Subject: kick-off, joint reducer for the utilities' inspection manipulator

A group of regional water utilities is tendering for small manipulators that inspect tanks and pumps in treatment works. We need a compact inline gear reducer for their joints, sold without a motor, at 1,000 a year. The tender forbids tying the joint to one motor supplier, so the input must take any NEMA 17 motor: 22 mm pilot, four M3 threads on a 31 mm square, and a round or flatted 5 mm shaft ending 10 to 25 mm from the motor's face.

The output side is already fixed by the arm. It has a 35 mm pilot recess, 3 mm deep, and four M4 threads on a 50 mm circle. The arm's hubs have a 12 mm bore 20 mm long, a DIN 6885 A 4 x 4 x 18 key and an M3 retaining screw.

Targets:
- Ratio 25:1, and 20 N m at the output with the motor at 3,000 rpm. The motors give 1 N m.
- 600 N across the output shaft at its middle, and 400 N along it either way.
- Backlash of 1 arcmin, because the camera sits at the end of several joints.
- Average life of 20,000 hours at rated torque and speed. Tell us the 90% survival life as well.
- IP65, since the works are hosed down, and -20 to +80 °C.
- No wider than the 42 mm square motor. At most 80 mm long with shaft and screws, and at most 400 g, as each joint carries the next.
- Utility fitters must be able to change a motor without opening the greased space.

Tenders are scored on price. Aim for a works cost of 280 euros each, without the motor. Processes and suppliers are open.

# The design

**What 42 mm has to hold**

The output turns at 3,000 / 25 = 120 rpm. With 1 N m from the motor, 20 N m needs an efficiency of 20 / (25 x 1) = 80%. The side load acts 10 mm out on the shaft, so the output bearings need some distance between them. Everything, including body screws and access to both sets of mounting bolts, must stay inside the motor's square.

A planetary set is the obvious candidate. One stage at 25:1 with a 32 mm ring gear needs a sun of 32 / 24 = 1.3 mm, which can't take a 5 mm motor shaft. Two stages of 5:1 would fit, but 0.02 mm of play in each mesh, with the planets' centres at a 10 mm radius, is already 7 arcmin. I choose a cycloidal stage: a lobed disc rolls inside a ring of fixed pins and falls back one lobe per input turn. Twenty-five lobes in 26 pins give the ratio in one stage, with many contacts sharing the load.

**One disc or two**

The pins sit on a 34 mm circle and the eccentricity is 0.5 mm. With a single disc, the cam would carry at least 20 / 25 / 0.0005 = 1,600 N, and the input bearings would see all of it. On 3 x 6 mm rollers it would last 1,200 hours at best, at 90% survival. Two discs half a turn apart share the torque and largely cancel each other's push. I don't expect an even split: I estimate 12 N m on the upper disc and 8 on the lower. The upper cam then takes 12 / 25 / 0.0005 = 960 N tangentially, and I estimate 1,000 to 1,120 N in all. An eccentricity of 0.4 mm would raise the tangential part to 1,200 N.

Each cam is 10 mm across and each disc bore 16 mm, with thirteen 3 x 6 mm rollers running directly between them. A cage would cost rollers, and life is already short here. The discs are 6 mm thick, 33 mm over the tips and 31 mm at the roots. Eight 5 mm holes on a 23.5 mm circle leave 1.25 mm of metal both to the bore and to the lobe roots. An odd lobe count with an even hole count lets the same disc serve on both cams.

**Holding the carrier pins at both ends**

Eight 4 mm pins take the discs' slow rotation to the output. The most loaded one sees about 4 x 12 / (8 x 0.01175) = 510 N. If the pins stood only in the output flange, the lower disc would push 9.45 mm out. Even at 425 N, from an equal split, the worst pin would bend 0.045 mm, or 13 arcmin at its radius. So a support ring takes their other ends, and the two flanges and eight pins form a cage round the discs. The flanges are 31.6 mm across and run 0.2 mm inside the ring pins. That leaves 2.07 mm of rim outside each pressed hole. I estimate a hoop stress near 590 MPa there, which is why both flanges are hardened 42CrMo4. This is the part of the carrier I trust least.

A 6902 bearing carries the front of the cage and a 6803 the rear, 27.6 mm apart. The 600 N acts 18 mm beyond the front one, which takes 600 x 45.6 / 27.6 = 990 N; the rear takes 390 N. The output shaft is hollow under the front bearing, 15 mm outside and 12 mm inside, because a needle bearing for the input sits there. At that section, 10.8 N m of bending gives 55 MPa and 20 N m of torque gives 51 MPa. At the keyway's inner end, with the slot taken off the section, they are about 42 and 66 MPa. Trebled for the notches, the worst are 165 and 198 MPa, against fatigue limits of about 450 and 270 MPa for this steel. A picked shim between the front bearing's outer ring and the housing sets the preload.

**Steel where the pins press, aluminium elsewhere**

The pin ring must be steel, as 26 hard rollers bear in its grooves. The housing and motor adapter hold about 26 cm³ between them. In steel they would add roughly 135 g and break the 400 g limit, so they are milled from 6061-T6 and anodised. The ring shows only 11 mm of its length outside. Its other 11.5 mm is a round spigot inside the housing, which centres the two and keeps the outer wall there in aluminium.

Eight M2.5 screws clamp the stack. At 1.8 kN each they hold 8 x 1,800 x 0.12 x 0.0214 = 37 N m by friction. Two 1.5 mm coiled pins clock the three pieces.

**Where the price aim bites**

Profile grinding hardened lobes would give the best flanks, but it puts a slow operation on 2,000 discs a year. I mill the lobes soft, harden the disc, grind bore and holes while it is held by its lobes, and then polish it. Pins and rollers come in 0.002 mm size classes, and each set gets the largest that turn freely. This is cheaper, and it costs backlash: every 0.002 mm of play at the carrier pins is worth 0.6 arcmin.

One broach cuts the ring's bore and all its grooves. Shafts, support ring and carrier pins are turned, hardened and ground. The thrust plate between the discs and the stop over the ring pins are laser cut from hard strip. Rollers, bearings, shims, seals and screws are bought.

**Any motor, with the grease shut in**

The eccentric shaft has a blind 5.01 mm bore, 23.5 mm deep, starting 2.3 mm from the motor's face. The longest permitted shaft stops 0.8 mm short of its end. A collar squeezes the slit hub with an M2.5 screw, reached through a plugged hole in the adapter's side. I estimate 1.8 to 2.5 N m of grip against the motor's 1 N m. A separate coupling would add length and another source of play.

The motor's screws drop down the corner reliefs of housing and ring into slots in the adapter, then slide inward. A straight 2 mm key tightens them through openings in the front flange. The same reliefs give access to the arm's M4 bolts. The price of this layout is that the joint must come off the arm before its motor can be changed.

A sealed needle bearing, the sealed 6803 and the blind bore keep grease from the motor. A lip seal at the output, an O-ring at each end of the pin ring and one on the motor's face keep water out. NBR suits the temperature range. No cables pass through; motor and wiring belong to the arm.

**Building it**

The eccentric shaft stands in a nest and takes the thrust plate, upper disc and rollers, then the output shaft with its pins. The set is turned over for the lower disc, its rollers and the support ring, which is pressed on until the pins bottom. Bearings and clamp collar follow. The preload shim, O-ring, pin stop and doweled ring go into the housing, then the gear set, and then the 26 ring pins slide in from the rear. Adapter, screws, plug and lip seal close it. The end screw is delivered loose, for the user to draw down on a hub.

**Check against the memo**

- Ratio 25:1: met.
- 20 N m at 3,000 rpm: to be tested, above all the rims round the pressed pins and the key, which presses on the hub with 3,330 / (14 x 1.5) = 160 MPa. The rims' 590 MPa still lacks the 510 N pin load, and the buyer must say whether the hub bears the key.
- 1 N m motor: to be tested, as it depends on reaching 80% efficiency.
- 600 N across and 400 N along: met on static sums; the discs' own push adds (960 x 17.05 - 640 x 10.65) / 27.6 = 350 N to the front bearing's 990 N, which leaves a static safety of about 1.7.
- Backlash of 1 arcmin: missed. The plays add up to about 3, and the needle bearings' own play makes that 4 to 5. Discs pulled 0.03 mm oval by the quench could take it to about 11, so roundness after hardening needs watching. To reach 1 before release, the lobes must be profile ground after hardening, and the pins, rollers and needle bearings matched to run under a light squeeze instead of free. That works against the 280 euros and the 80% efficiency and may shorten the bearings' life, so the right squeeze has to be found by test.
- Average life of 20,000 hours: missed. The upper cam's rollers have a 90% life of 4,000 to 6,000 hours. Taking the average as five times that, this row alone just gets there, but all the bearings together don't: I estimate their joint 90% life at about 2,000 hours. Before release it must reach 20,000 / 5 = 4,000, which calls for thicker discs with longer cam rollers and needle bearings, and perhaps larger output bearings. At about 9 g for each millimetre of body added, the 49 g still free lasts for only 5 of the 8.1 mm, and whether that is enough must be checked. The model doesn't yet have these changes or those for backlash: it still has 6 mm discs with 6 mm cam rollers, and pins and rollers that run free.
- IP65: to be tested. The plug's thread needs sealant, and the blackened ring and bare shaft end a rust-proof coating; the model has neither yet.
- -20 to +80 °C: to be tested, since aluminium ends on a steel carrier shift the preload: by 22.9 x 0.000012 x 60 = 0.016 mm at +80 °C, out of the shim's 0.03 mm. The bearings' load at -20 °C must be worked out.
- Width: met, 42 mm for the reducer itself. The arm's 7 mm M4 heads, on their given circle, stand 0.2 mm proud of the sides; they must be turned down to 6.6 mm, or the buyer asked for the room.
- Length: met, 71.9 mm with the end screw loose.
- Mass: met, 351 g.
- NEMA 17 motor and arm interfaces: met, with 22.05 and 35 mm pilots, a 31 mm square and a 50 mm circle. The flange has only 0.9 mm of metal outside each M4 hole at the corner; the pressure under the bolt heads is still to be calculated.
- Motor change with the grease space closed: met, with the joint off the arm.
- 280 euros: not costed; that needs quotes at 1,000 a year. One disc for both places and bought rollers serve it.

design.py (build123d, millimetres) builds the pieces and their assembly, and ends with product, the parts list, where each made piece names the folder of its shop programs. Its other words: bodies: what moves as one, the first standing still; joins: how the copies of a body hold; joints: a tree, each at 0 in the pose drawn; couples: gears, screws, belts and cables; order: each copy with the way it comes from, and how far; show: about six seconds of the product at work; stands: false if it is held, hung or bolted down; mounted: what a wall, door or bench holds; part_of: the larger machine; carries: the load of its use; yearly: how many are made in a year; spec: the ratings, loads, sizes and flows of such a product; tolerances: datums, sizes and fits that matter, by piece.

FILE: design.py
"""Inline cycloidal reducer: 42 mm frame, 25:1, 20 N m, standing on its motor face."""

from math import atan2, cos, pi, radians, sin, sqrt, tan

from build123d import *


# Body
FRAME = 42
CORNER_D = 56
ADAPTER_T = 7.5
RING_T = 11
HOUSING_T = 23
FLANGE_T = 5
RELIEF = 7.5
RELIEF_R = 3.5  # lets a key pass down to the motor's screws
RELIEF_EDGE_R = 0.5
PILOT_D, PILOT_H = 35, 2.5
MOUNT_PCD, MOUNT_D = 50, 4.2  # flange of a 42 mm gearhead, for M4 bolts
MOUNT_SQUARE = MOUNT_PCD / sqrt(2)
EDGE = 0.2
LEAD_IN = 0.3
DRILL_POINT = 140

# Body screws and dowels
NOTCH_W, NOTCH_H = 4.8, 3
SCREW_SPACING = 22.5
SCREW_INSET = 2.8
SCREW_D, SCREW_PITCH, SCREW_L = 2.5, 0.45, 20  # ISO 4762 M2.5
SCREW_HEAD_D, SCREW_KEY = 4.5, 2
SCREW_CLEAR_D = 2.7
SCREW_TAPPED, SCREW_DRILLED = 5.5, 7
DOWEL_D, DOWEL_L = 1.5, 16  # ISO 8750 coiled spring pins, which grip without play in drilled H12 holes
DOWEL_BORE = 0.9
DOWEL_X, DOWEL_Y = 8.4, FRAME / 2 - 1.5 * DOWEL_D  # 1.5 diameters from the side, between spigot and screw
DOWEL_DRILLED = 3

# Fits, on the diameter
SIZE_CLASS = 0.002  # pins and rollers are sorted in these steps, and each set takes the largest that turn freely
PRESS = 0.018  # carrier pins, in jig-ground holes of the hardened flanges
SLIP = 0.03  # shims, this one on the radius
SPIGOT_PLAY = 0.01  # the ring to housing and adapter
SEAT_GRIP = 0.01  # N6 seats of the needle bearings
JOURNAL_GRIP = 0.005  # k5 journals of the carrier's two bearings
SEAT_PLAY = 0.005  # H6 seats: their outer rings slide, so that a shim sets the preload
JOURNAL_PLAY = 0.005  # h5 journals: the eccentric shaft slides into its bearings
CLAMP_PLAY = 0.01  # motor shaft in hub, and hub in collar, before the screw is drawn
GROUND_ZONE, BORED_ZONE = 0.007, 0.02  # position of the ground fits, and of the seats that are bored in one set-up

LOBES = 25  # the ratio
RING_PINS = LOBES + 1
RING_PIN_PCD, RING_PIN_D, RING_PIN_L = 34, 2, 17.8  # DIN 5402 needle rollers, bedded in their grooves
RING_BORE = 34.2
ECCENTRICITY = 0.5
FLANK_PLAY = SIZE_CLASS  # the lobes are milled, hardened and polished, and matched with pins instead of profile ground
DISC_T, DISC_BORE, DISC_HOLE_D = 6, 16, 5
TIMING_D, TIMING_PCD = 1.5, 26.5
ROLLERS, ROLLER_D, ROLLER_L = 13, 3, 6  # a full complement on each cam, C = 8.2 kN
CAM_D = DISC_BORE - 2 * ROLLER_D - SIZE_CLASS
PLATE_D, PLATE_BORE, PLATE_HOLE_D, PLATE_T = 30, 11.6, 4.3, 0.3
STACK_GAP = 0.05  # at each face of a disc
STACK_H = 2 * DISC_T + PLATE_T + 4 * STACK_GAP

# Spigots and their O-rings
RECESS_D = 38
SPIGOT_D, SPIGOT_H = RECESS_D - SPIGOT_PLAY, 11.5  # the ring's, in the housing
BOSS_D = RING_BORE - SPIGOT_PLAY  # the adapter's, in the ring
O_RING_D, O_RING_CORD = 36, 1
GLAND_W, GLAND_H, GLAND_WALL_H = 1.3, 0.8, 0.6
GLAND_BORE = RECESS_D - 2 * GLAND_W
RECESS_H = SPIGOT_H + GLAND_H
PIN_STOP_BORE, PIN_STOP_T = 33, GLAND_WALL_H

# Carrier: two flanges on eight pins, with a bearing at each end
CARRIER_D, CARRIER_ROOM_D = 31.6, 32.6  # the flanges run 0.2 inside the ring pins, for the most metal round their holes
CARRIER_PINS, CARRIER_PCD = 8, 23.5
CARRIER_PIN_D = DISC_HOLE_D - 2 * ECCENTRICITY - SIZE_CLASS
CARRIER_PIN_L = 20  # sets the distance between the flanges
CARRIER_HOLE_D = CARRIER_PIN_D - PRESS
PRESS_SPREAD = 0.016  # the press swells both flanges, and the pins' circle grows by so much
CARRIER_HOLE_PCD = CARRIER_PCD - PRESS_SPREAD
KNOCK_OUT_D = 2.5  # behind each pin in the rear flange
ABUTMENT_D, ABUTMENT_H = 20, 0.3  # bears on the rear bearing's inner ring only

# Bearings: bore, outside, width
MAIN_BORE, MAIN_D, MAIN_W = 15, 28, 7  # 6902
REAR_BORE, REAR_D, REAR_W = 17, 26, 5  # 6803-2RS
INPUT_D, NEEDLE_D, NEEDLE_W = 8, 12, 10  # HK0810
MAIN_JOURNAL, REAR_JOURNAL, INPUT_JOURNAL = MAIN_BORE + JOURNAL_GRIP, REAR_BORE + JOURNAL_GRIP, INPUT_D - JOURNAL_PLAY
MAIN_SEAT, REAR_SEAT, NEEDLE_SEAT = MAIN_D + SEAT_PLAY, REAR_D + SEAT_PLAY, NEEDLE_D - SEAT_GRIP
NEEDLE_SUNK = 0.1  # the rear cup lies under the flange's thrust face
SEAL_D, SEAL_W = 21, 3  # springless radial shaft seal 15 x 21 x 3
SEAL_LAND_D = 14.95  # the bearing passes over it untouched
SEAL_GRIP, SEAL_LIP_GRIP = 0.2, 0.3  # its rubber jacket and its lip, on the diameter

# Shim rings
PRELOAD_SHIM_BORE, PRELOAD_SHIM_D, PRELOAD_SHIM_T = 24, 27.8, 0.3  # picked 0.03 over the carrier's end play
PIN_SHIM_BORE, PIN_SHIM_D, PIN_SHIM_T = 16, 22, 0.3  # DIN 988; stops the carrier pins, and spaces the bearing
CAM_SHIM_D, CAM_SHIM_T = 14, 0.5  # DIN 988; stops the eccentric shaft as the motor is pushed in

# Output shaft
SHAFT_D, SHAFT_L = 12, 20
SHAFT_CHAMFER = 0.6
SHOULDER_D, SHOULDER_H = 14, 1.2
ROOT_R = 0.3
LAND_CHAMFER = 0.4
KEY_W, KEY_L, KEY_DEPTH = 4, 18, 2.5  # DIN 6885 A 4 x 4 x 18
KEY_START = 0.8
CAM_SHIM_ROOM_D = 14.1
FRONT_AT = 0.7  # the needle bearing lies this deep in the flange
TIP_ROOM_D, TIP_ROOM_H = 9, 11.5  # clears the end of the eccentric shaft

# End screw
M3, M3_PITCH = 3, 0.5
END_HEAD_D, END_HEAD_H, END_HEAD_R = 6.5, 3.5, 0.5
END_KNURLS, END_KNURL_W = 30, 0.3
END_NECK_D, END_NECK_L, END_NECK_R = 2.8, 1, 0.6
END_PROUD = 3.2  # loose as delivered; the user draws it down on a hub's washer, with threadlocker
END_SCREW_L, END_KEY = 8, 2.5
END_TAPPED, END_DRILLED = 10, 12

# Motor face, NEMA 17. The motor's four screws (DIN 7984 M3 x 8) drop down the corner reliefs into the outer ends
# of their slots and slide in over its threads; a straight 2 mm key draws them in turn, through the front flange.
MOTOR_PILOT_D, MOTOR_PILOT_H = 22.05, 2.1  # lets the motor centre on its clamped shaft
MOTOR_SQUARE, DROP_SQUARE = 31, 33.4
MOTOR_CLEAR_D, MOTOR_HEAD_ROOM_D, MOTOR_SEAT_Z = 3.4, 5.8, 4
DRIVER_WAY_D = 2.6
MOTOR_O_RING_D = 28  # seals on the motor's face, inside all notches and slots
MOTOR_GLAND_BORE = MOTOR_O_RING_D + 0.3  # stretches the O-ring, which then stays in

# Input clamp, for a round or flatted motor shaft of 5 mm that ends 10 to 25 from the motor's face
MOTOR_SHAFT_D = 5
MOTOR_BORE, MOTOR_BORE_L = MOTOR_SHAFT_D + CLAMP_PLAY, 23.5
COLLAR_D, COLLAR_BORE, COLLAR_T = 18, 6.5, 4.5
HUB_D = COLLAR_BORE - CLAMP_PLAY
HUB_SLIT_W, COLLAR_SLIT_W = 0.5, 1
COLLAR_HINGE = 2  # the slit runs on past the bore and leaves this, so that the collar closes easily
COLLAR_TAPER_L = 1.5  # the bore widens toward the shoulder, and presses the hub's fingers clear of their root
CLAMP_SCREW_L = 10  # ISO 4762 M2.5, 12.9; drawn to 1.1 N m, the clamp holds 1.8 to 2.5 N m
CLAMP_X, CLAMP_SEAT_Y = -5.5, 5
CLAMP_CLEAR_D = 2.9  # ISO 273 medium: the near jaw swings free of the screw as the slit closes
COLLAR_ROOM_D, COLLAR_GAP = 24, 0.3
PLUG_D, PLUG_PITCH, PLUG_L, PLUG_KEY = 4, 0.7, 4, 2  # ISO 4026 M4, in the way to the clamp screw on the far side
PLUG_TAPPED = 5.5
NECK_D, MID_NECK_D, NECK_W = 7.4, 8.6, 0.6  # wheel run-out at each end of a cam

# Heights above the motor face
RING_Z = ADAPTER_T
HOUSING_Z = RING_Z + RING_T
RING_MID_Z = RING_Z + RING_T / 2
SPIGOT_TOP_Z = HOUSING_Z + SPIGOT_H
INPUT_Z = 2.3  # clears the motor's pilot
CLAMP_Z = INPUT_Z + COLLAR_T / 2
REAR_Z = INPUT_Z + COLLAR_T + COLLAR_GAP
BOSS_Z = REAR_Z + REAR_W
STACK_Z = REAR_Z + NEEDLE_W + NEEDLE_SUNK
PLATE_Z = STACK_Z + DISC_T + 2 * STACK_GAP
DISC_ZS = [STACK_Z + STACK_GAP, PLATE_Z + PLATE_T + STACK_GAP]
CARRIER_Z = STACK_Z + STACK_H
PILOT_Z = HOUSING_Z + HOUSING_T + PILOT_H
SEAL_Z = PILOT_Z - SEAL_W
MAIN_Z = SEAL_Z - PRELOAD_SHIM_T - MAIN_W

# Heights above the rear face of the housing
MAIN_AT = MAIN_Z - HOUSING_Z
FLANGE_AT = HOUSING_T - FLANGE_T
SEAL_AT = SEAL_Z - HOUSING_Z
PILOT_TOP = PILOT_Z - HOUSING_Z

# Heights above the rear face of the output shaft's flange
CARRIER_T = MAIN_Z - PIN_SHIM_T - CARRIER_Z
POCKET_H = FRONT_AT + NEEDLE_W
JOURNAL_TOP = MAIN_Z + MAIN_W - CARRIER_Z
LAND_TOP = PILOT_Z - CARRIER_Z
SHOULDER_TOP = LAND_TOP + SHOULDER_H
KEY_AT = SHOULDER_TOP + KEY_START + KEY_L / 2
SHAFT_TOP = SHOULDER_TOP + SHAFT_L

# Heights above the rear end of the support ring
SUPPORT_AT = REAR_W + ABUTMENT_H
SUPPORT_TOP = STACK_Z - REAR_Z
PIN_FLOOR_AT = CARRIER_Z + CARRIER_T - CARRIER_PIN_L - REAR_Z

# Heights above the rear end of the eccentric shaft
CAMS_AT = DISC_ZS[0] - INPUT_Z
CAMS_TOP = DISC_ZS[1] + DISC_T - INPUT_Z
NECK_AT = PLATE_Z + (PLATE_T - NECK_W) / 2 - INPUT_Z
INPUT_L = CARRIER_Z + POCKET_H - INPUT_Z

# Hole patterns
SCREW_POINTS = [
    point
    for along in (-SCREW_SPACING / 2, SCREW_SPACING / 2)
    for out in (SCREW_INSET - FRAME / 2, FRAME / 2 - SCREW_INSET)
    for point in ((along, out), (out, along))
]
DOWEL_POINTS = [(DOWEL_X, DOWEL_Y), (-DOWEL_X, -DOWEL_Y)]
TIMING_ANGLE = 180 / CARRIER_PINS
TIMING_POINTS = [(TIMING_PCD / 2 * cos(radians(angle)), TIMING_PCD / 2 * sin(radians(angle))) for angle in (-TIMING_ANGLE, TIMING_ANGLE)]

STANDING = (Align.CENTER, Align.CENTER, Align.MIN)


def rims(builder, *circles):
    """The circular edges that have one of the given (diameter, height) pairs."""
    return [
        edge
        for edge in builder.edges().filter_by(GeomType.CIRCLE)
        if any(abs(2 * edge.radius - d) < 1e-4 and abs(edge.arc_center.Z - z) < 1e-4 for d, z in circles)
    ]


def outer_edges(builder, z):
    """The outline of the widest level face at a height."""
    level = builder.faces().filter_by(Plane.XY).filter_by_position(Axis.Z, z - 1e-4, z + 1e-4)
    return max(level, key=lambda face: face.bounding_box().diagonal).outer_wire().edges()


def stepped(*steps):
    """Half section of a stepped shaft or bore from z = 0; each step is (diameter, height of its end)."""
    points = [(0, 0)]
    for d, top in steps:
        points += [(d / 2, points[-1][1]), (d / 2, top)]
    with BuildSketch(Plane.XZ) as section:
        Polygon(*points, (0, points[-1][1]), align=None)
    return section.sketch


def point_length(d):
    """Length of a drill's point."""
    return d / 2 / tan(radians(DRILL_POINT / 2))


def blind_hole(*steps):
    """The room of a hole along +z that ends in the drill's point; each step is (diameter, depth)."""
    d, depth = steps[-1]
    with BuildPart() as room:
        revolve(stepped(*steps), Axis.Z)
        with Locations((0, 0, depth)):
            Cone(d / 2, 0, point_length(d), align=STANDING)
    return room.part


def flange_outline():
    """The square of flange and adapter, its corners cut on a circle."""
    with BuildSketch() as outline:
        Rectangle(FRAME, FRAME)
        Circle(CORNER_D / 2, mode=Mode.INTERSECT)
    return outline.sketch


def waist_outline():
    """The square of ring and housing, its corners relieved for the mounting bolts."""
    with BuildSketch() as outline:
        Rectangle(FRAME, FRAME)
        with GridLocations(FRAME, FRAME, 2, 2):
            RectangleRounded(2 * RELIEF, 2 * RELIEF, RELIEF_R, mode=Mode.SUBTRACT)
        fillet([v for v in outline.vertices() if max(abs(v.X), abs(v.Y)) > FRAME / 2 - 1e-4], RELIEF_EDGE_R)
    return outline.sketch


def corner_slots(outer_square, width):
    """Four slots on the diagonals, from the motor's screws out to the corners of a larger square."""
    inner, outer = MOTOR_SQUARE / sqrt(2), outer_square / sqrt(2)
    with BuildSketch() as slots:
        with PolarLocations((inner + outer) / 2, 4, 45):
            SlotCenterToCenter(outer - inner, width)
    return slots.sketch


def lobe_point(t):
    """The disc's flank at t radians from a root: the path of a ring pin's centre, less the pin's radius."""
    radius, inset = RING_PIN_PCD / 2, RING_PIN_D / 2 + FLANK_PLAY
    normal = t - atan2(sin(LOBES * t), radius / (ECCENTRICITY * RING_PINS) - cos(LOBES * t))
    return (
        radius * cos(t) - ECCENTRICITY * cos(RING_PINS * t) - inset * cos(normal),
        radius * sin(t) - ECCENTRICITY * sin(RING_PINS * t) - inset * sin(normal),
    )


def make_output_housing():
    """Carries the output bearing and bolts to the machine; z = 0 is the face that lies on the ring."""
    with BuildPart() as housing:
        extrude(waist_outline(), FLANGE_AT)
        extrude(Plane.XY.offset(FLANGE_AT) * flange_outline(), FLANGE_T)
        chamfer(outer_edges(housing, 0) + outer_edges(housing, HOUSING_T), EDGE)
        with Locations((0, 0, HOUSING_T)):
            Cylinder(PILOT_D / 2, PILOT_H, align=STANDING)
        # Spigot recess, carrier room, bearing seat and seal bore
        bore = stepped((RECESS_D, RECESS_H), (CARRIER_ROOM_D, MAIN_AT), (MAIN_SEAT, SEAL_AT), (SEAL_D, PILOT_TOP))
        revolve(bore, Axis.Z, mode=Mode.SUBTRACT)
        chamfer(rims(housing, (PILOT_D, PILOT_TOP), (RECESS_D, 0), (MAIN_SEAT, MAIN_AT), (SEAL_D, PILOT_TOP)), LEAD_IN)
        # Mounting holes, each with a way for the key to a motor screw
        with BuildSketch(Plane.XY.offset(FLANGE_AT)):
            with PolarLocations(MOUNT_PCD / 2, 4, 45):
                Circle(MOUNT_D / 2)
            add(corner_slots(MOUNT_SQUARE, DRIVER_WAY_D))
        extrude(amount=FLANGE_T, mode=Mode.SUBTRACT)
        with Locations(*SCREW_POINTS):
            add(blind_hole((SCREW_D, SCREW_TAPPED), (SCREW_D - SCREW_PITCH, SCREW_DRILLED)), mode=Mode.SUBTRACT)
        with Locations(*DOWEL_POINTS):
            add(blind_hole((DOWEL_D, DOWEL_DRILLED)), mode=Mode.SUBTRACT)
        chamfer(rims(housing, (DOWEL_D, 0)), LEAD_IN)
    return housing.part


def make_pin_ring():
    """The fixed gear, with a groove for each ring pin; z = 0 is the face that lies on the adapter."""
    with BuildPart() as ring:
        extrude(waist_outline(), RING_T)
        chamfer(outer_edges(ring, 0) + outer_edges(ring, RING_T), EDGE)
        # Spigot, O-ring gland, bore and pin grooves
        Cylinder(SPIGOT_D / 2, RING_T + SPIGOT_H, align=STANDING)
        chamfer(rims(ring, (SPIGOT_D, RING_T + SPIGOT_H)), EDGE)
        revolve(stepped((RECESS_D, GLAND_H), (RING_BORE, RING_T + SPIGOT_H)), Axis.Z, mode=Mode.SUBTRACT)
        chamfer(rims(ring, (RING_BORE, GLAND_H)), LEAD_IN)
        with PolarLocations(RING_PIN_PCD / 2, RING_PINS):
            Hole(RING_PIN_D / 2)
        with Locations(*SCREW_POINTS):
            Hole(SCREW_CLEAR_D / 2)
        with Locations(*DOWEL_POINTS):
            Hole(DOWEL_D / 2)
    return ring.part


def make_motor_adapter():
    """Carries the rear bearing and takes a NEMA 17 motor; z = 0 is the motor face."""
    with BuildPart() as adapter:
        extrude(flange_outline(), ADAPTER_T)
        chamfer(outer_edges(adapter, 0) + outer_edges(adapter, ADAPTER_T), EDGE)
        # Notches for the screw heads, open to the sides
        with BuildSketch():
            with PolarLocations(FRAME / 2, 4):
                with GridLocations(0, SCREW_SPACING, 1, 2):
                    SlotCenterToCenter(2 * SCREW_INSET, NOTCH_W)
        extrude(amount=NOTCH_H, mode=Mode.SUBTRACT)
        # Boss that centres in the ring, with the inner wall of the O-ring's gland at its foot
        revolve(stepped((GLAND_BORE, ADAPTER_T + GLAND_WALL_H), (BOSS_D, BOSS_Z)), Axis.Z)
        # NEMA 17 pilot bore, room for the clamp and bearing seat
        revolve(stepped((MOTOR_PILOT_D, MOTOR_PILOT_H), (COLLAR_ROOM_D, REAR_Z), (REAR_SEAT, BOSS_Z)), Axis.Z, mode=Mode.SUBTRACT)
        chamfer(rims(adapter, (MOTOR_PILOT_D, 0), (REAR_SEAT, BOSS_Z), (BOSS_D, BOSS_Z)), LEAD_IN)
        # Counterbored slots for the motor's screws, and the groove for its O-ring
        extrude(corner_slots(DROP_SQUARE, MOTOR_CLEAR_D), MOTOR_SEAT_Z, mode=Mode.SUBTRACT)
        extrude(Plane.XY.offset(MOTOR_SEAT_Z) * corner_slots(DROP_SQUARE, MOTOR_HEAD_ROOM_D), ADAPTER_T - MOTOR_SEAT_Z, mode=Mode.SUBTRACT)
        with BuildSketch():
            Circle(MOTOR_GLAND_BORE / 2 + GLAND_W)
            Circle(MOTOR_GLAND_BORE / 2, mode=Mode.SUBTRACT)
        extrude(amount=GLAND_H, mode=Mode.SUBTRACT)
        # Way for the key to the clamp screw, tapped for its plug
        with Locations((CLAMP_X, FRAME / 2, CLAMP_Z)):
            add(blind_hole((PLUG_D, PLUG_TAPPED), (PLUG_D - PLUG_PITCH, FRAME / 2)), rotation=(90, 0, 0), mode=Mode.SUBTRACT)
        with Locations(*SCREW_POINTS):
            Hole(SCREW_CLEAR_D / 2)
        with Locations(*[(x, y, ADAPTER_T) for x, y in DOWEL_POINTS]):
            add(blind_hole((DOWEL_D, DOWEL_DRILLED)), rotation=(180, 0, 0), mode=Mode.SUBTRACT)
        chamfer(rims(adapter, (DOWEL_D, ADAPTER_T)), LEAD_IN)
    return adapter.part


def make_output_shaft():
    """The keyed shaft, in one piece with the flange that holds the carrier pins."""
    with BuildPart() as shaft:
        outside = stepped(
            (CARRIER_D, CARRIER_T), (MAIN_JOURNAL, JOURNAL_TOP), (SEAL_LAND_D, LAND_TOP),
            (SHOULDER_D, SHOULDER_TOP), (SHAFT_D, SHAFT_TOP),
        )
        revolve(outside, Axis.Z)
        fillet(rims(shaft, (MAIN_JOURNAL, CARRIER_T), (SHAFT_D, SHOULDER_TOP)), ROOT_R)
        chamfer(rims(shaft, (SHAFT_D, SHAFT_TOP)), SHAFT_CHAMFER)
        chamfer(rims(shaft, (SHOULDER_D, SHOULDER_TOP)), LEAD_IN)
        chamfer(rims(shaft, (SEAL_LAND_D, LAND_TOP)), LAND_CHAMFER)
        chamfer(rims(shaft, (CARRIER_D, 0), (CARRIER_D, CARRIER_T)), EDGE)
        with BuildSketch(Plane.YZ.offset(-SHAFT_D / 2)):
            with Locations((0, KEY_AT)):
                SlotOverall(KEY_L, KEY_W, rotation=90)
        extrude(amount=KEY_DEPTH, mode=Mode.SUBTRACT)
        with Locations((0, 0, SHAFT_TOP)):
            add(blind_hole((M3, END_TAPPED), (M3 - M3_PITCH, END_DRILLED)), rotation=(180, 0, 0), mode=Mode.SUBTRACT)
        # Pocket for the needle bearing and its shim, and holes for the carrier pins
        pocket = blind_hole((CAM_SHIM_ROOM_D, CAM_SHIM_T), (NEEDLE_SEAT, POCKET_H), (TIP_ROOM_D, TIP_ROOM_H))
        add(pocket, mode=Mode.SUBTRACT)
        with PolarLocations(CARRIER_HOLE_PCD / 2, CARRIER_PINS):
            Hole(CARRIER_HOLE_D / 2)
        chamfer(rims(shaft, (NEEDLE_SEAT, CAM_SHIM_T), (CARRIER_HOLE_D, 0)), LEAD_IN)
    return shaft.part


def make_eccentric_shaft():
    """The input: a slit hub for the clamp, and two opposed cams between two journals."""
    with BuildPart() as shaft:
        with Locations((ECCENTRICITY, 0, CAMS_AT)):
            Cylinder(CAM_D / 2, NECK_AT - CAMS_AT, align=STANDING)
        with Locations((-ECCENTRICITY, 0, NECK_AT + NECK_W)):
            Cylinder(CAM_D / 2, CAMS_TOP - NECK_AT - NECK_W, align=STANDING)
        core = stepped(
            (HUB_D, COLLAR_T), (INPUT_JOURNAL, CAMS_AT - NECK_W), (NECK_D, CAMS_AT),
            (MID_NECK_D, CAMS_TOP), (NECK_D, CAMS_TOP + NECK_W), (INPUT_JOURNAL, INPUT_L),
        )
        revolve(core, Axis.Z)
        # Bore for the motor shaft, blind so that no grease passes
        add(blind_hole((MOTOR_BORE, MOTOR_BORE_L)), mode=Mode.SUBTRACT)
        chamfer(rims(shaft, (CAM_D, CAMS_AT), (CAM_D, CAMS_TOP), (HUB_D, 0)), EDGE)
        chamfer(rims(shaft, (INPUT_JOURNAL, COLLAR_T), (INPUT_JOURNAL, INPUT_L), (MOTOR_BORE, 0)), LEAD_IN)
        with BuildSketch():
            Rectangle(INPUT_D, HUB_SLIT_W)
            Rectangle(HUB_SLIT_W, INPUT_D)
        extrude(amount=COLLAR_T, mode=Mode.SUBTRACT)
    return shaft.part


def make_clamp_collar():
    """Squeezes the slit hub onto the motor shaft; its screw lies along y, across the slit."""
    with BuildPart() as collar:
        Cylinder(COLLAR_D / 2, COLLAR_T, align=STANDING)
        Hole(COLLAR_BORE / 2)
        with Locations((0, 0, COLLAR_T - COLLAR_TAPER_L)):
            Cone(COLLAR_BORE / 2, COLLAR_BORE / 2 + EDGE, COLLAR_TAPER_L, align=STANDING, mode=Mode.SUBTRACT)
        chamfer(rims(collar, (COLLAR_D, COLLAR_T)), EDGE)
        with BuildSketch():
            with Locations((-COLLAR_HINGE, 0)):
                Rectangle(COLLAR_D, COLLAR_SLIT_W)
            with Locations((CLAMP_X + NOTCH_W / 2, CLAMP_SEAT_Y)):
                Rectangle(COLLAR_D, COLLAR_D, align=(Align.MAX, Align.MIN))
        extrude(amount=COLLAR_T, mode=Mode.SUBTRACT)
        with Locations(Location((CLAMP_X, 0, COLLAR_T / 2), (-90, 0, 0))):
            Cylinder(CLAMP_CLEAR_D / 2, COLLAR_D, align=STANDING, mode=Mode.SUBTRACT)
            Hole(SCREW_D / 2)
    return collar.part


def make_cycloid_disc():
    """A root and a hole lie on +x, so the same piece serves half a turn round on the other cam."""
    pitch, samples = 2 * pi / LOBES, 40
    with BuildPart() as disc:
        with BuildSketch():
            with BuildLine():
                for lobe in range(LOBES):
                    Spline(*[lobe_point(pitch * (lobe - 0.5 + k / samples)) for k in range(samples + 1)])
            make_face()
        extrude(amount=DISC_T)
        Hole(DISC_BORE / 2)
        with PolarLocations(CARRIER_PCD / 2, CARRIER_PINS):
            Hole(DISC_HOLE_D / 2)
        chamfer(rims(disc, *[(d, z) for d in (DISC_BORE, DISC_HOLE_D) for z in (0, DISC_T)]), EDGE)
        # Timing holes, one to each side of the hole on +x, so that either face may lie up; the discs' pairs lie opposite each other
        with Locations(*TIMING_POINTS):
            Hole(TIMING_D / 2)
    return disc.part


def make_carrier_pin():
    """The discs' holes roll round it; both its ends are pressed in."""
    return make_pin(CARRIER_PIN_D, CARRIER_PIN_L)


def make_support_ring():
    """The carrier's rear flange: pressed onto the pins until they bottom, and running in the rear bearing."""
    with BuildPart() as ring:
        revolve(stepped((REAR_JOURNAL, REAR_W), (ABUTMENT_D, SUPPORT_AT), (CARRIER_D, SUPPORT_TOP)), Axis.Z)
        fillet(rims(ring, (REAR_JOURNAL, REAR_W)), ROOT_R)
        chamfer(rims(ring, (CARRIER_D, SUPPORT_AT), (CARRIER_D, SUPPORT_TOP)), EDGE)
        Hole(NEEDLE_SEAT / 2)
        with Locations((0, 0, SUPPORT_TOP)):
            with PolarLocations(CARRIER_HOLE_PCD / 2, CARRIER_PINS):
                CounterBoreHole(KNOCK_OUT_D / 2, CARRIER_HOLE_D / 2, SUPPORT_TOP - PIN_FLOOR_AT)
        chamfer(rims(ring, (REAR_JOURNAL, 0), (NEEDLE_SEAT, 0), (CARRIER_HOLE_D, SUPPORT_TOP)), LEAD_IN)
    return ring.part


def make_pin_stop():
    """Lies over the ends of the ring pins, and keeps them from the housing and its O-ring."""
    with BuildPart() as stop:
        Cylinder(GLAND_BORE / 2, PIN_STOP_T, align=STANDING)
        Hole(PIN_STOP_BORE / 2)
    return stop.part


def make_thrust_plate():
    """Turns with the carrier, and keeps the discs and their rollers apart."""
    with BuildPart() as plate:
        Cylinder(PLATE_D / 2, PLATE_T, align=STANDING)
        Hole(PLATE_BORE / 2)
        with PolarLocations(CARRIER_PCD / 2, CARRIER_PINS):
            Hole(PLATE_HOLE_D / 2)
    return plate.part


def make_pin(d, length):
    """A ground pin or roller."""
    with BuildPart() as pin:
        Cylinder(d / 2, length, align=STANDING)
        chamfer(rims(pin, (d, 0), (d, length)), EDGE)
    return pin.part


def make_dowel():
    """Clocks the ring to housing and adapter; the friction of the clamped faces carries the rated torque."""
    with BuildPart() as dowel:
        add(make_pin(DOWEL_D, DOWEL_L))
        Hole(DOWEL_BORE / 2)
    return dowel.part


def make_inner_ring(bore, outside, width):
    with BuildPart() as ring:
        Cylinder((bore + 0.32 * (outside - bore)) / 2, width, align=STANDING)
        Hole(bore / 2)
        chamfer(rims(ring, (bore, 0), (bore, width)), bore / 50)
    return ring.part


def make_outer_ring(bore, outside, width):
    """The outer ring with the balls and the sunken seals."""
    inside, land, sunk = bore + 0.34 * (outside - bore), bore + 0.7 * (outside - bore), 0.3
    with BuildPart() as ring:
        Cylinder(outside / 2, width, align=STANDING)
        chamfer(rims(ring, (outside, 0), (outside, width)), bore / 50)
        revolve(stepped((land, sunk), (inside, width - sunk), (land, width)), Axis.Z, mode=Mode.SUBTRACT)
    return ring.part


def make_needle_bearing():
    with BuildPart() as cup:
        Cylinder(NEEDLE_D / 2, NEEDLE_W, align=STANDING)
        Hole(INPUT_D / 2)
        fillet(rims(cup, (NEEDLE_D, 0), (NEEDLE_D, NEEDLE_W)), ROOT_R)
    return cup.part


def make_lip_seal():
    """Open toward the grease, and pressed in flush with the pilot."""
    inner, outer, wall = (MAIN_BORE - SEAL_LIP_GRIP) / 2, (SEAL_D + SEAL_GRIP) / 2, 1
    with BuildPart() as seal:
        with BuildSketch(Plane.XZ):
            Polygon(
                (outer - wall, 0), (outer - LEAD_IN, 0), (outer, LEAD_IN), (outer, SEAL_W),
                (inner + EDGE, SEAL_W), (inner + wall / 2, SEAL_W - wall), (inner, 0.7), (inner, 0.4),
                (inner + wall / 2, 0), (inner + wall, 0), (inner + 1.2 * wall, SEAL_W - wall),
                (outer - wall, SEAL_W - wall), align=None,
            )
        revolve(axis=Axis.Z)
    return seal.part


def make_o_ring(bore):
    with BuildPart() as ring:
        Torus((bore + O_RING_CORD) / 2, O_RING_CORD / 2)
    return ring.part


def make_shim(bore, outside, thickness):
    with BuildPart() as shim:
        Cylinder(outside / 2, thickness, align=STANDING)
        Hole(bore / 2 + SLIP)
    return shim.part


def make_plug():
    with BuildPart() as plug:
        with Locations((0, 0, -PLUG_L)):
            Cylinder(PLUG_D / 2, PLUG_L, align=STANDING)
        chamfer(rims(plug, (PLUG_D, -PLUG_L)), 0.12 * PLUG_D)
        with BuildSketch():
            RegularPolygon(PLUG_KEY / 2, 6, major_radius=False)
        extrude(amount=-0.4 * PLUG_L, mode=Mode.SUBTRACT)
    return plug.part


def socket_screw(d, length, head_d, head_h, head_r, key):
    with BuildPart() as screw:
        Cylinder(head_d / 2, head_h, align=STANDING)
        fillet(rims(screw, (head_d, 0), (head_d, head_h)), head_r)
        with Locations((0, 0, -length)):
            Cylinder(d / 2, length, align=STANDING)
        chamfer(rims(screw, (d, -length)), LEAD_IN)
        with BuildSketch(Plane.XY.offset(head_h)):
            RegularPolygon(key / 2, 6, major_radius=False)
        extrude(amount=-0.55 * head_h, mode=Mode.SUBTRACT)
    return screw.part


def make_body_screw():
    return socket_screw(SCREW_D, SCREW_L, SCREW_HEAD_D, SCREW_D, EDGE, SCREW_KEY)


def make_clamp_screw():
    return socket_screw(SCREW_D, CLAMP_SCREW_L, SCREW_HEAD_D, SCREW_D, EDGE, SCREW_KEY)


def make_end_screw():
    """Holds the user's hub on the shaft; its head has a straight knurl."""
    with BuildPart() as screw:
        add(socket_screw(M3, END_SCREW_L, END_HEAD_D, END_HEAD_H, END_HEAD_R, END_KEY))
        with BuildSketch():
            with PolarLocations(END_HEAD_D / 2, END_KNURLS):
                Rectangle(END_KNURL_W, END_KNURL_W, rotation=45)
        extrude(amount=END_HEAD_H, mode=Mode.SUBTRACT)
        # Plain neck, blended into the head
        with BuildSketch():
            Circle(M3 / 2)
            Circle(END_NECK_D / 2, mode=Mode.SUBTRACT)
        extrude(amount=-END_NECK_L, mode=Mode.SUBTRACT)
        fillet(rims(screw, (END_NECK_D, 0)), END_NECK_R)
    return screw.part


if __name__ == "__main__":
    disc, carrier_pin, ring_pin = make_cycloid_disc(), make_carrier_pin(), make_pin(RING_PIN_D, RING_PIN_L)
    roller, dowel = make_pin(ROLLER_D, ROLLER_L), make_dowel()
    o_ring, body_screw = make_o_ring(O_RING_D), make_body_screw()

    disc_places = [Location((ECCENTRICITY, 0, DISC_ZS[0])), Location((-ECCENTRICITY, 0, DISC_ZS[1]), (0, 0, 180))]
    groove_places = PolarLocations(RING_PIN_PCD / 2, RING_PINS).locations
    carrier_places = PolarLocations(CARRIER_PCD / 2, CARRIER_PINS).locations
    roller_places = PolarLocations((CAM_D + DISC_BORE) / 4, ROLLERS).locations

    assembly = Compound(children=[
        Location((0, 0, HOUSING_Z)) * make_output_housing(),  # Output housing-1
        Location((0, 0, RING_Z)) * make_pin_ring(),  # Pin ring-1
        Location((0, 0, 0)) * make_motor_adapter(),  # Motor adapter-1
        *[Location((x, y, NOTCH_H), (180, 0, 0)) * body_screw for x, y in SCREW_POINTS],  # Body screw
        *[Location((x, y, RING_MID_Z - DOWEL_L / 2)) * dowel for x, y in DOWEL_POINTS],  # Dowel
        *[Location((0, 0, z + GLAND_H / 2)) * o_ring for z in (RING_Z, SPIGOT_TOP_Z)],  # O-ring
        Location((0, 0, O_RING_CORD / 2)) * make_o_ring(MOTOR_O_RING_D),  # Motor O-ring-1
        *[Location((0, 0, (BOSS_Z + SPIGOT_TOP_Z - RING_PIN_L) / 2)) * place * ring_pin for place in groove_places],  # Ring pin
        Location((0, 0, SPIGOT_TOP_Z)) * make_pin_stop(),  # Pin stop-1
        Location((0, 0, INPUT_Z)) * make_eccentric_shaft(),  # Eccentric shaft-1
        Location((0, 0, INPUT_Z)) * make_clamp_collar(),  # Clamp collar-1
        Location((CLAMP_X, CLAMP_SEAT_Y, CLAMP_Z), (-90, 0, 0)) * make_clamp_screw(),  # Clamp screw-1
        Location((CLAMP_X, FRAME / 2, CLAMP_Z), (-90, 0, 0)) * make_plug(),  # Plug-1
        Location((0, 0, REAR_Z)) * make_needle_bearing(),  # Sealed needle bearing-1
        Location((0, 0, CARRIER_Z + FRONT_AT)) * make_needle_bearing(),  # Needle bearing-1
        Location((0, 0, CARRIER_Z)) * make_shim(INPUT_D, CAM_SHIM_D, CAM_SHIM_T),  # Cam shim-1
        *[place * disc for place in disc_places],  # Cycloid disc
        *[centre * place * roller for centre in disc_places for place in roller_places],  # Cam roller
        Location((0, 0, PLATE_Z)) * make_thrust_plate(),  # Thrust plate-1
        Location((0, 0, CARRIER_Z)) * make_output_shaft(),  # Output shaft-1
        *[Location((0, 0, REAR_Z + PIN_FLOOR_AT)) * place * carrier_pin for place in carrier_places],  # Carrier pin
        Location((0, 0, REAR_Z)) * make_support_ring(),  # Support ring-1
        Location((0, 0, REAR_Z)) * make_inner_ring(REAR_BORE, REAR_D, REAR_W),  # Rear bearing inner-1
        Location((0, 0, REAR_Z)) * make_outer_ring(REAR_BORE, REAR_D, REAR_W),  # Rear bearing outer-1
        Location((0, 0, MAIN_Z - PIN_SHIM_T)) * make_shim(PIN_SHIM_BORE, PIN_SHIM_D, PIN_SHIM_T),  # Pin shim-1
        Location((0, 0, MAIN_Z)) * make_inner_ring(MAIN_BORE, MAIN_D, MAIN_W),  # Output bearing inner-1
        Location((0, 0, MAIN_Z)) * make_outer_ring(MAIN_BORE, MAIN_D, MAIN_W),  # Output bearing outer-1
        Location((0, 0, MAIN_Z + MAIN_W)) * make_shim(PRELOAD_SHIM_BORE, PRELOAD_SHIM_D, PRELOAD_SHIM_T),  # Preload shim-1
        Location((0, 0, SEAL_Z)) * make_lip_seal(),  # Lip seal-1
        Location((0, 0, CARRIER_Z + SHAFT_TOP + END_PROUD)) * make_end_screw(),  # End screw-1
    ])


def copies(name, count, first=1):
    return [f"{name}-{first + k}" for k in range(count)]


def from_front(*names):
    return {"put": list(names), "from": [0, 0, 1], "travel": 60}


def from_rear(*names):
    return {"put": list(names), "from": [0, 0, -1], "travel": 60}


def from_far_side(*names):
    return {"put": list(names), "from": [0, 1, 0], "travel": 30}


def hinge(name, on, x, z):
    return {"name": name, "type": "hinge", "on": on, "moves": name, "at": [x, 0, z], "axis": [0, 0, 1]}


def fit(d, z, size, zone=None, x=0, y=0):
    """The band of a round face, and the zone that holds its axis."""
    return {"at": [x, y, z], "d": d, "size": size, **({"position": zone} if zone else {})}


def pin_fits(d, z, size, pcd):
    return [fit(d, z, size, GROUND_ZONE, place.position.X, place.position.Y) for place in PolarLocations(pcd / 2, CARRIER_PINS)]


BEARING_STEEL = {"material": "bearing steel 100Cr6", "finish": "steel"}
SHIM_STEEL = {"material": "spring steel", "finish": "steel"}

product = {
    "name": "Inline cycloidal reducer, 42 mm, 25:1",
    "yearly": 1000,
    # The 2 g of grease are not drawn
    "pieces": {
        "Output housing": {"folder": "output_housing", "material": "aluminium 6061-T6", "finish": "aluminium"},
        "Pin ring": {"folder": "pin_ring", "material": "alloy steel 42CrMo4", "finish": "blackened steel"},
        "Motor adapter": {"folder": "motor_adapter", "material": "aluminium 6061-T6", "finish": "aluminium"},
        "Output shaft": {"folder": "output_shaft", "material": "alloy steel 42CrMo4", "finish": "steel"},
        "Eccentric shaft": {"folder": "eccentric_shaft", "material": "case-hardening steel 16MnCr5", "finish": "steel"},
        "Cycloid disc": {"folder": "cycloid_disc", **BEARING_STEEL},
        "Carrier pin": {"folder": "carrier_pin", **BEARING_STEEL},
        "Support ring": {"folder": "support_ring", "material": "alloy steel 42CrMo4", "finish": "steel"},
        "Thrust plate": {"folder": "thrust_plate", "material": "spring steel", "finish": "steel"},
        "Pin stop": {"folder": "pin_stop", "material": "spring steel", "finish": "steel"},
        "Clamp collar": {"folder": "clamp_collar", "material": "alloy steel 42CrMo4", "finish": "blackened steel"},
        "Ring pin": {"bought": "needle roller DIN 5402 2 x 17.8", **BEARING_STEEL},
        "Cam roller": {"bought": "cylindrical roller 3 x 6", **BEARING_STEEL},
        "Output bearing inner": {"bought": "BEARING 6902"},
        "Output bearing outer": {"bought": "BEARING 6902"},
        "Rear bearing inner": {"bought": "BEARING 6803-2RS"},
        "Rear bearing outer": {"bought": "BEARING 6803-2RS"},
        "Needle bearing": {"bought": "drawn cup needle bearing HK0810 8 x 12 x 10", **BEARING_STEEL},
        "Sealed needle bearing": {"bought": "drawn cup needle bearing HK0810-RS 8 x 12 x 10", **BEARING_STEEL},
        "Cam shim": {"bought": "shim ring DIN 988 8 x 14 x 0.5", **SHIM_STEEL},
        "Pin shim": {"bought": "shim ring DIN 988 16 x 22 x 0.3", **SHIM_STEEL},
        "Preload shim": {"bought": "shim ring 24 x 27.8 x 0.3", **SHIM_STEEL},
        "Lip seal": {"bought": "radial shaft seal 15 x 21 x 3 NBR", "material": "rubber NBR", "finish": "black rubber"},
        "O-ring": {"bought": "ORING 36x1", "material": "rubber NBR"},
        "Motor O-ring": {"bought": "ORING 28x1", "material": "rubber NBR"},  # drawn as the motor's face presses it in
        "Clamp screw": {"bought": "ISO4762 M2.5x10", "finish": "blackened steel"},
        "Plug": {"bought": "ISO4026 M4x4", "finish": "stainless steel"},
        "Dowel": {"bought": "coiled spring pin ISO 8750 1.5 x 16", "material": "spring steel", "finish": "steel"},
        "Body screw": {"bought": "ISO4762 M2.5x20", "finish": "zinc steel"},
        "End screw": {
            "bought": "knurled socket head screw M3 x 8", "material": "stainless steel 304", "finish": "stainless steel",
            "threads": [{"male": True, "d": M3, "pitch": M3_PITCH, "from": [0, 0, 0], "to": [0, 0, -END_SCREW_L]}],
        },
    },
    "bodies": {
        "frame": ["Output housing-1", "Pin ring-1", "Motor adapter-1"],
        "input": ["Eccentric shaft-1", "Clamp collar-1", "Clamp screw-1"],
        "lower disc": ["Cycloid disc-1", *copies("Cam roller", ROLLERS)],
        "upper disc": ["Cycloid disc-2", *copies("Cam roller", ROLLERS, ROLLERS + 1)],
        "output": [
            "Output shaft-1", "Support ring-1", "Needle bearing-1", "Sealed needle bearing-1", "End screw-1",
            "Cam shim-1", "Pin shim-1", "Thrust plate-1", "Output bearing inner-1", "Rear bearing inner-1",
            *copies("Carrier pin", CARRIER_PINS),
        ],
    },
    "joins": [
        *[[pin, flange, "press"] for pin in copies("Carrier pin", CARRIER_PINS) for flange in ("Output shaft-1", "Support ring-1")],
        *[[dowel, part, "press"] for dowel in copies("Dowel", 2) for part in ("Pin ring-1", "Output housing-1", "Motor adapter-1")],
        ["Output bearing inner-1", "Output shaft-1", "press"],
        ["Rear bearing inner-1", "Support ring-1", "press"],
        ["Needle bearing-1", "Output shaft-1", "press"],
        ["Sealed needle bearing-1", "Support ring-1", "press"],
        ["Lip seal-1", "Output housing-1", "press"],
        ["Motor O-ring-1", "Motor adapter-1", "press"],
        ["Clamp collar-1", "Eccentric shaft-1", "clamp"],
    ],
    # The reducer is sold bare: motor, brake, encoder and wiring belong to the machine that it goes into.
    "joints": [
        hinge("input", "frame", 0, REAR_Z),
        hinge("lower disc", "input", ECCENTRICITY, DISC_ZS[0]),
        hinge("upper disc", "input", -ECCENTRICITY, DISC_ZS[1]),
        hinge("output", "frame", 0, MAIN_Z),
    ],
    # Each disc rolls round inside the ring pins and falls back one lobe a turn; the carrier pins pass that to the output.
    "couples": [
        {"follows": "lower disc", "drive": "input", "ratio": -RING_PINS / LOBES, "between": ["Cycloid disc-1", "Ring pin-1"]},
        {"follows": "upper disc", "drive": "input", "ratio": -RING_PINS / LOBES, "between": ["Cycloid disc-2", "Ring pin-14"]},
        {"follows": "output", "drive": "input", "ratio": -1 / LOBES, "between": ["Carrier pin-1", "Cycloid disc-1"]},
    ],
    "order": [
        {"put": ["Output housing-1"]},
        from_rear("Preload shim-1"),  # the housing lies pilot down
        from_rear("O-ring-2"),
        from_rear("Pin stop-1"),
        {"group": "ring", "steps": [{"put": ["Pin ring-1"]}, from_rear(*copies("Dowel", 2))]},
        from_rear("@ring"),
        {"group": "shaft", "steps": [
            {"put": ["Output shaft-1"]},
            from_rear("Needle bearing-1"),
            from_rear(*copies("Carrier pin", CARRIER_PINS)),
        ]},
        {"group": "support", "steps": [{"put": ["Support ring-1"]}, from_rear("Sealed needle bearing-1")]},
        # The rollers are pushed from a magazine in between cam and disc, and stand on the plate
        {"group": "gear", "steps": [
            {"put": ["Eccentric shaft-1"]},  # upright in a nest that also bears the plate
            from_front("Thrust plate-1"),
            from_front("Cycloid disc-2"),
            *map(from_front, copies("Cam roller", ROLLERS, ROLLERS + 1)),
            from_front("Cam shim-1"),
            from_front("@shaft"),
            from_rear("Cycloid disc-1"),  # turned over from here on
            *map(from_rear, copies("Cam roller", ROLLERS)),
            from_rear("@support"),  # between flat platens on the two flanges
            from_front("Pin shim-1"),
            from_front("Output bearing outer-1", "Output bearing inner-1"),
            from_rear("Rear bearing outer-1", "Rear bearing inner-1"),
            from_rear("Clamp collar-1"),
            from_far_side("Clamp screw-1"),
        ]},
        from_rear("@gear"),
        from_rear(*copies("Ring pin", RING_PINS)),  # the support ring's rim and the lobes keep each in its groove
        {"group": "adapter", "steps": [{"put": ["Motor adapter-1"]}, from_front("O-ring-1"), from_rear("Motor O-ring-1")]},
        from_rear("@adapter"),
        from_rear(*copies("Body screw", len(SCREW_POINTS))),
        from_far_side("Plug-1"),
        from_front("Lip seal-1"),  # over the oiled shaft, with a sleeve on the keyway
        from_front("End screw-1"),
    ],
    "show": [
        {"move": {"input": -360 * LOBES}, "seconds": 4.5, "steady": True},
        {"move": {"input": -270 * LOBES}, "seconds": 1.5},
    ],
    "carries": [
        {"on": ["Output shaft-1"], "newtons": 400},
        {"on": ["Output shaft-1"], "newtons": 600, "way": [0, 1, 0]},
    ],
    # Bands lie about the sizes as drawn. The flanges are paired with the carrier pins by class, which keeps the press within one class.
    "tolerances": {
        "Output housing": {"features": [
            fit(RECESS_D, RECESS_H / 2, "H6", BORED_ZONE),
            fit(MAIN_SEAT, MAIN_AT + MAIN_W / 2, "JS6", BORED_ZONE),
        ]},
        "Motor adapter": {"features": [
            fit(BOSS_D, BOSS_Z - REAR_W / 2, "h7"),
            fit(REAR_SEAT, BOSS_Z - REAR_W / 2, "JS6", BORED_ZONE),
        ]},
        "Output shaft": {"features": [
            fit(MAIN_JOURNAL, JOURNAL_TOP - MAIN_W / 2, "js5"),
            fit(NEEDLE_SEAT, POCKET_H / 2, [-SEAT_GRIP, 0], GROUND_ZONE),
            *pin_fits(CARRIER_HOLE_D, CARRIER_T / 2, "JS5", CARRIER_HOLE_PCD),
        ]},
        "Support ring": {"features": [
            fit(REAR_JOURNAL, REAR_W / 2, "js5"),
            fit(NEEDLE_SEAT, NEEDLE_W / 2, [-SEAT_GRIP, 0], GROUND_ZONE),
            *pin_fits(CARRIER_HOLE_D, (PIN_FLOOR_AT + SUPPORT_TOP) / 2, "JS5", CARRIER_HOLE_PCD),
        ]},
        "Eccentric shaft": {"features": [
            fit(MOTOR_BORE, MOTOR_BORE_L / 2, "H6", GROUND_ZONE),
            fit(INPUT_JOURNAL, CAMS_AT - NEEDLE_W / 2, [0, JOURNAL_PLAY]),
            fit(INPUT_JOURNAL, INPUT_L - NEEDLE_W / 2, [0, JOURNAL_PLAY], GROUND_ZONE),
            fit(CAM_D, CAMS_AT + DISC_T / 2, "js5", GROUND_ZONE, ECCENTRICITY),
            fit(CAM_D, CAMS_TOP - DISC_T / 2, "js5", GROUND_ZONE, -ECCENTRICITY),
        ]},
        "Cycloid disc": {"features": [
            fit(DISC_BORE, DISC_T / 2, "JS5"),
            *pin_fits(DISC_HOLE_D, DISC_T / 2, "H6", CARRIER_PCD),
        ]},
        "Carrier pin": {"features": [fit(CARRIER_PIN_D, CARRIER_PIN_L / 2, "js6")]},
    },
    "stands": False,  # in use it is bolted on by its flange
    "mounted": ["Output housing-1"],
    "part_of": "robot joint",
    "spec": {
        "size": [FRAME, FRAME, CARRIER_Z + SHAFT_TOP + END_PROUD + END_HEAD_H],
        "grams": 351,
        "ip": 65,
        "mates": [["Motor adapter-1", "NEMA 17"], ["Output housing-1", f"PCD {MOUNT_PCD}"]],
        "loads": [{"joint": "output", "newton_metres": 20}],
        "work": [{"drive": "input", "by": "motor", "out": "output", "travel": 360 / LOBES, "newtons": 20000, "rated": 1000}],
    },
}
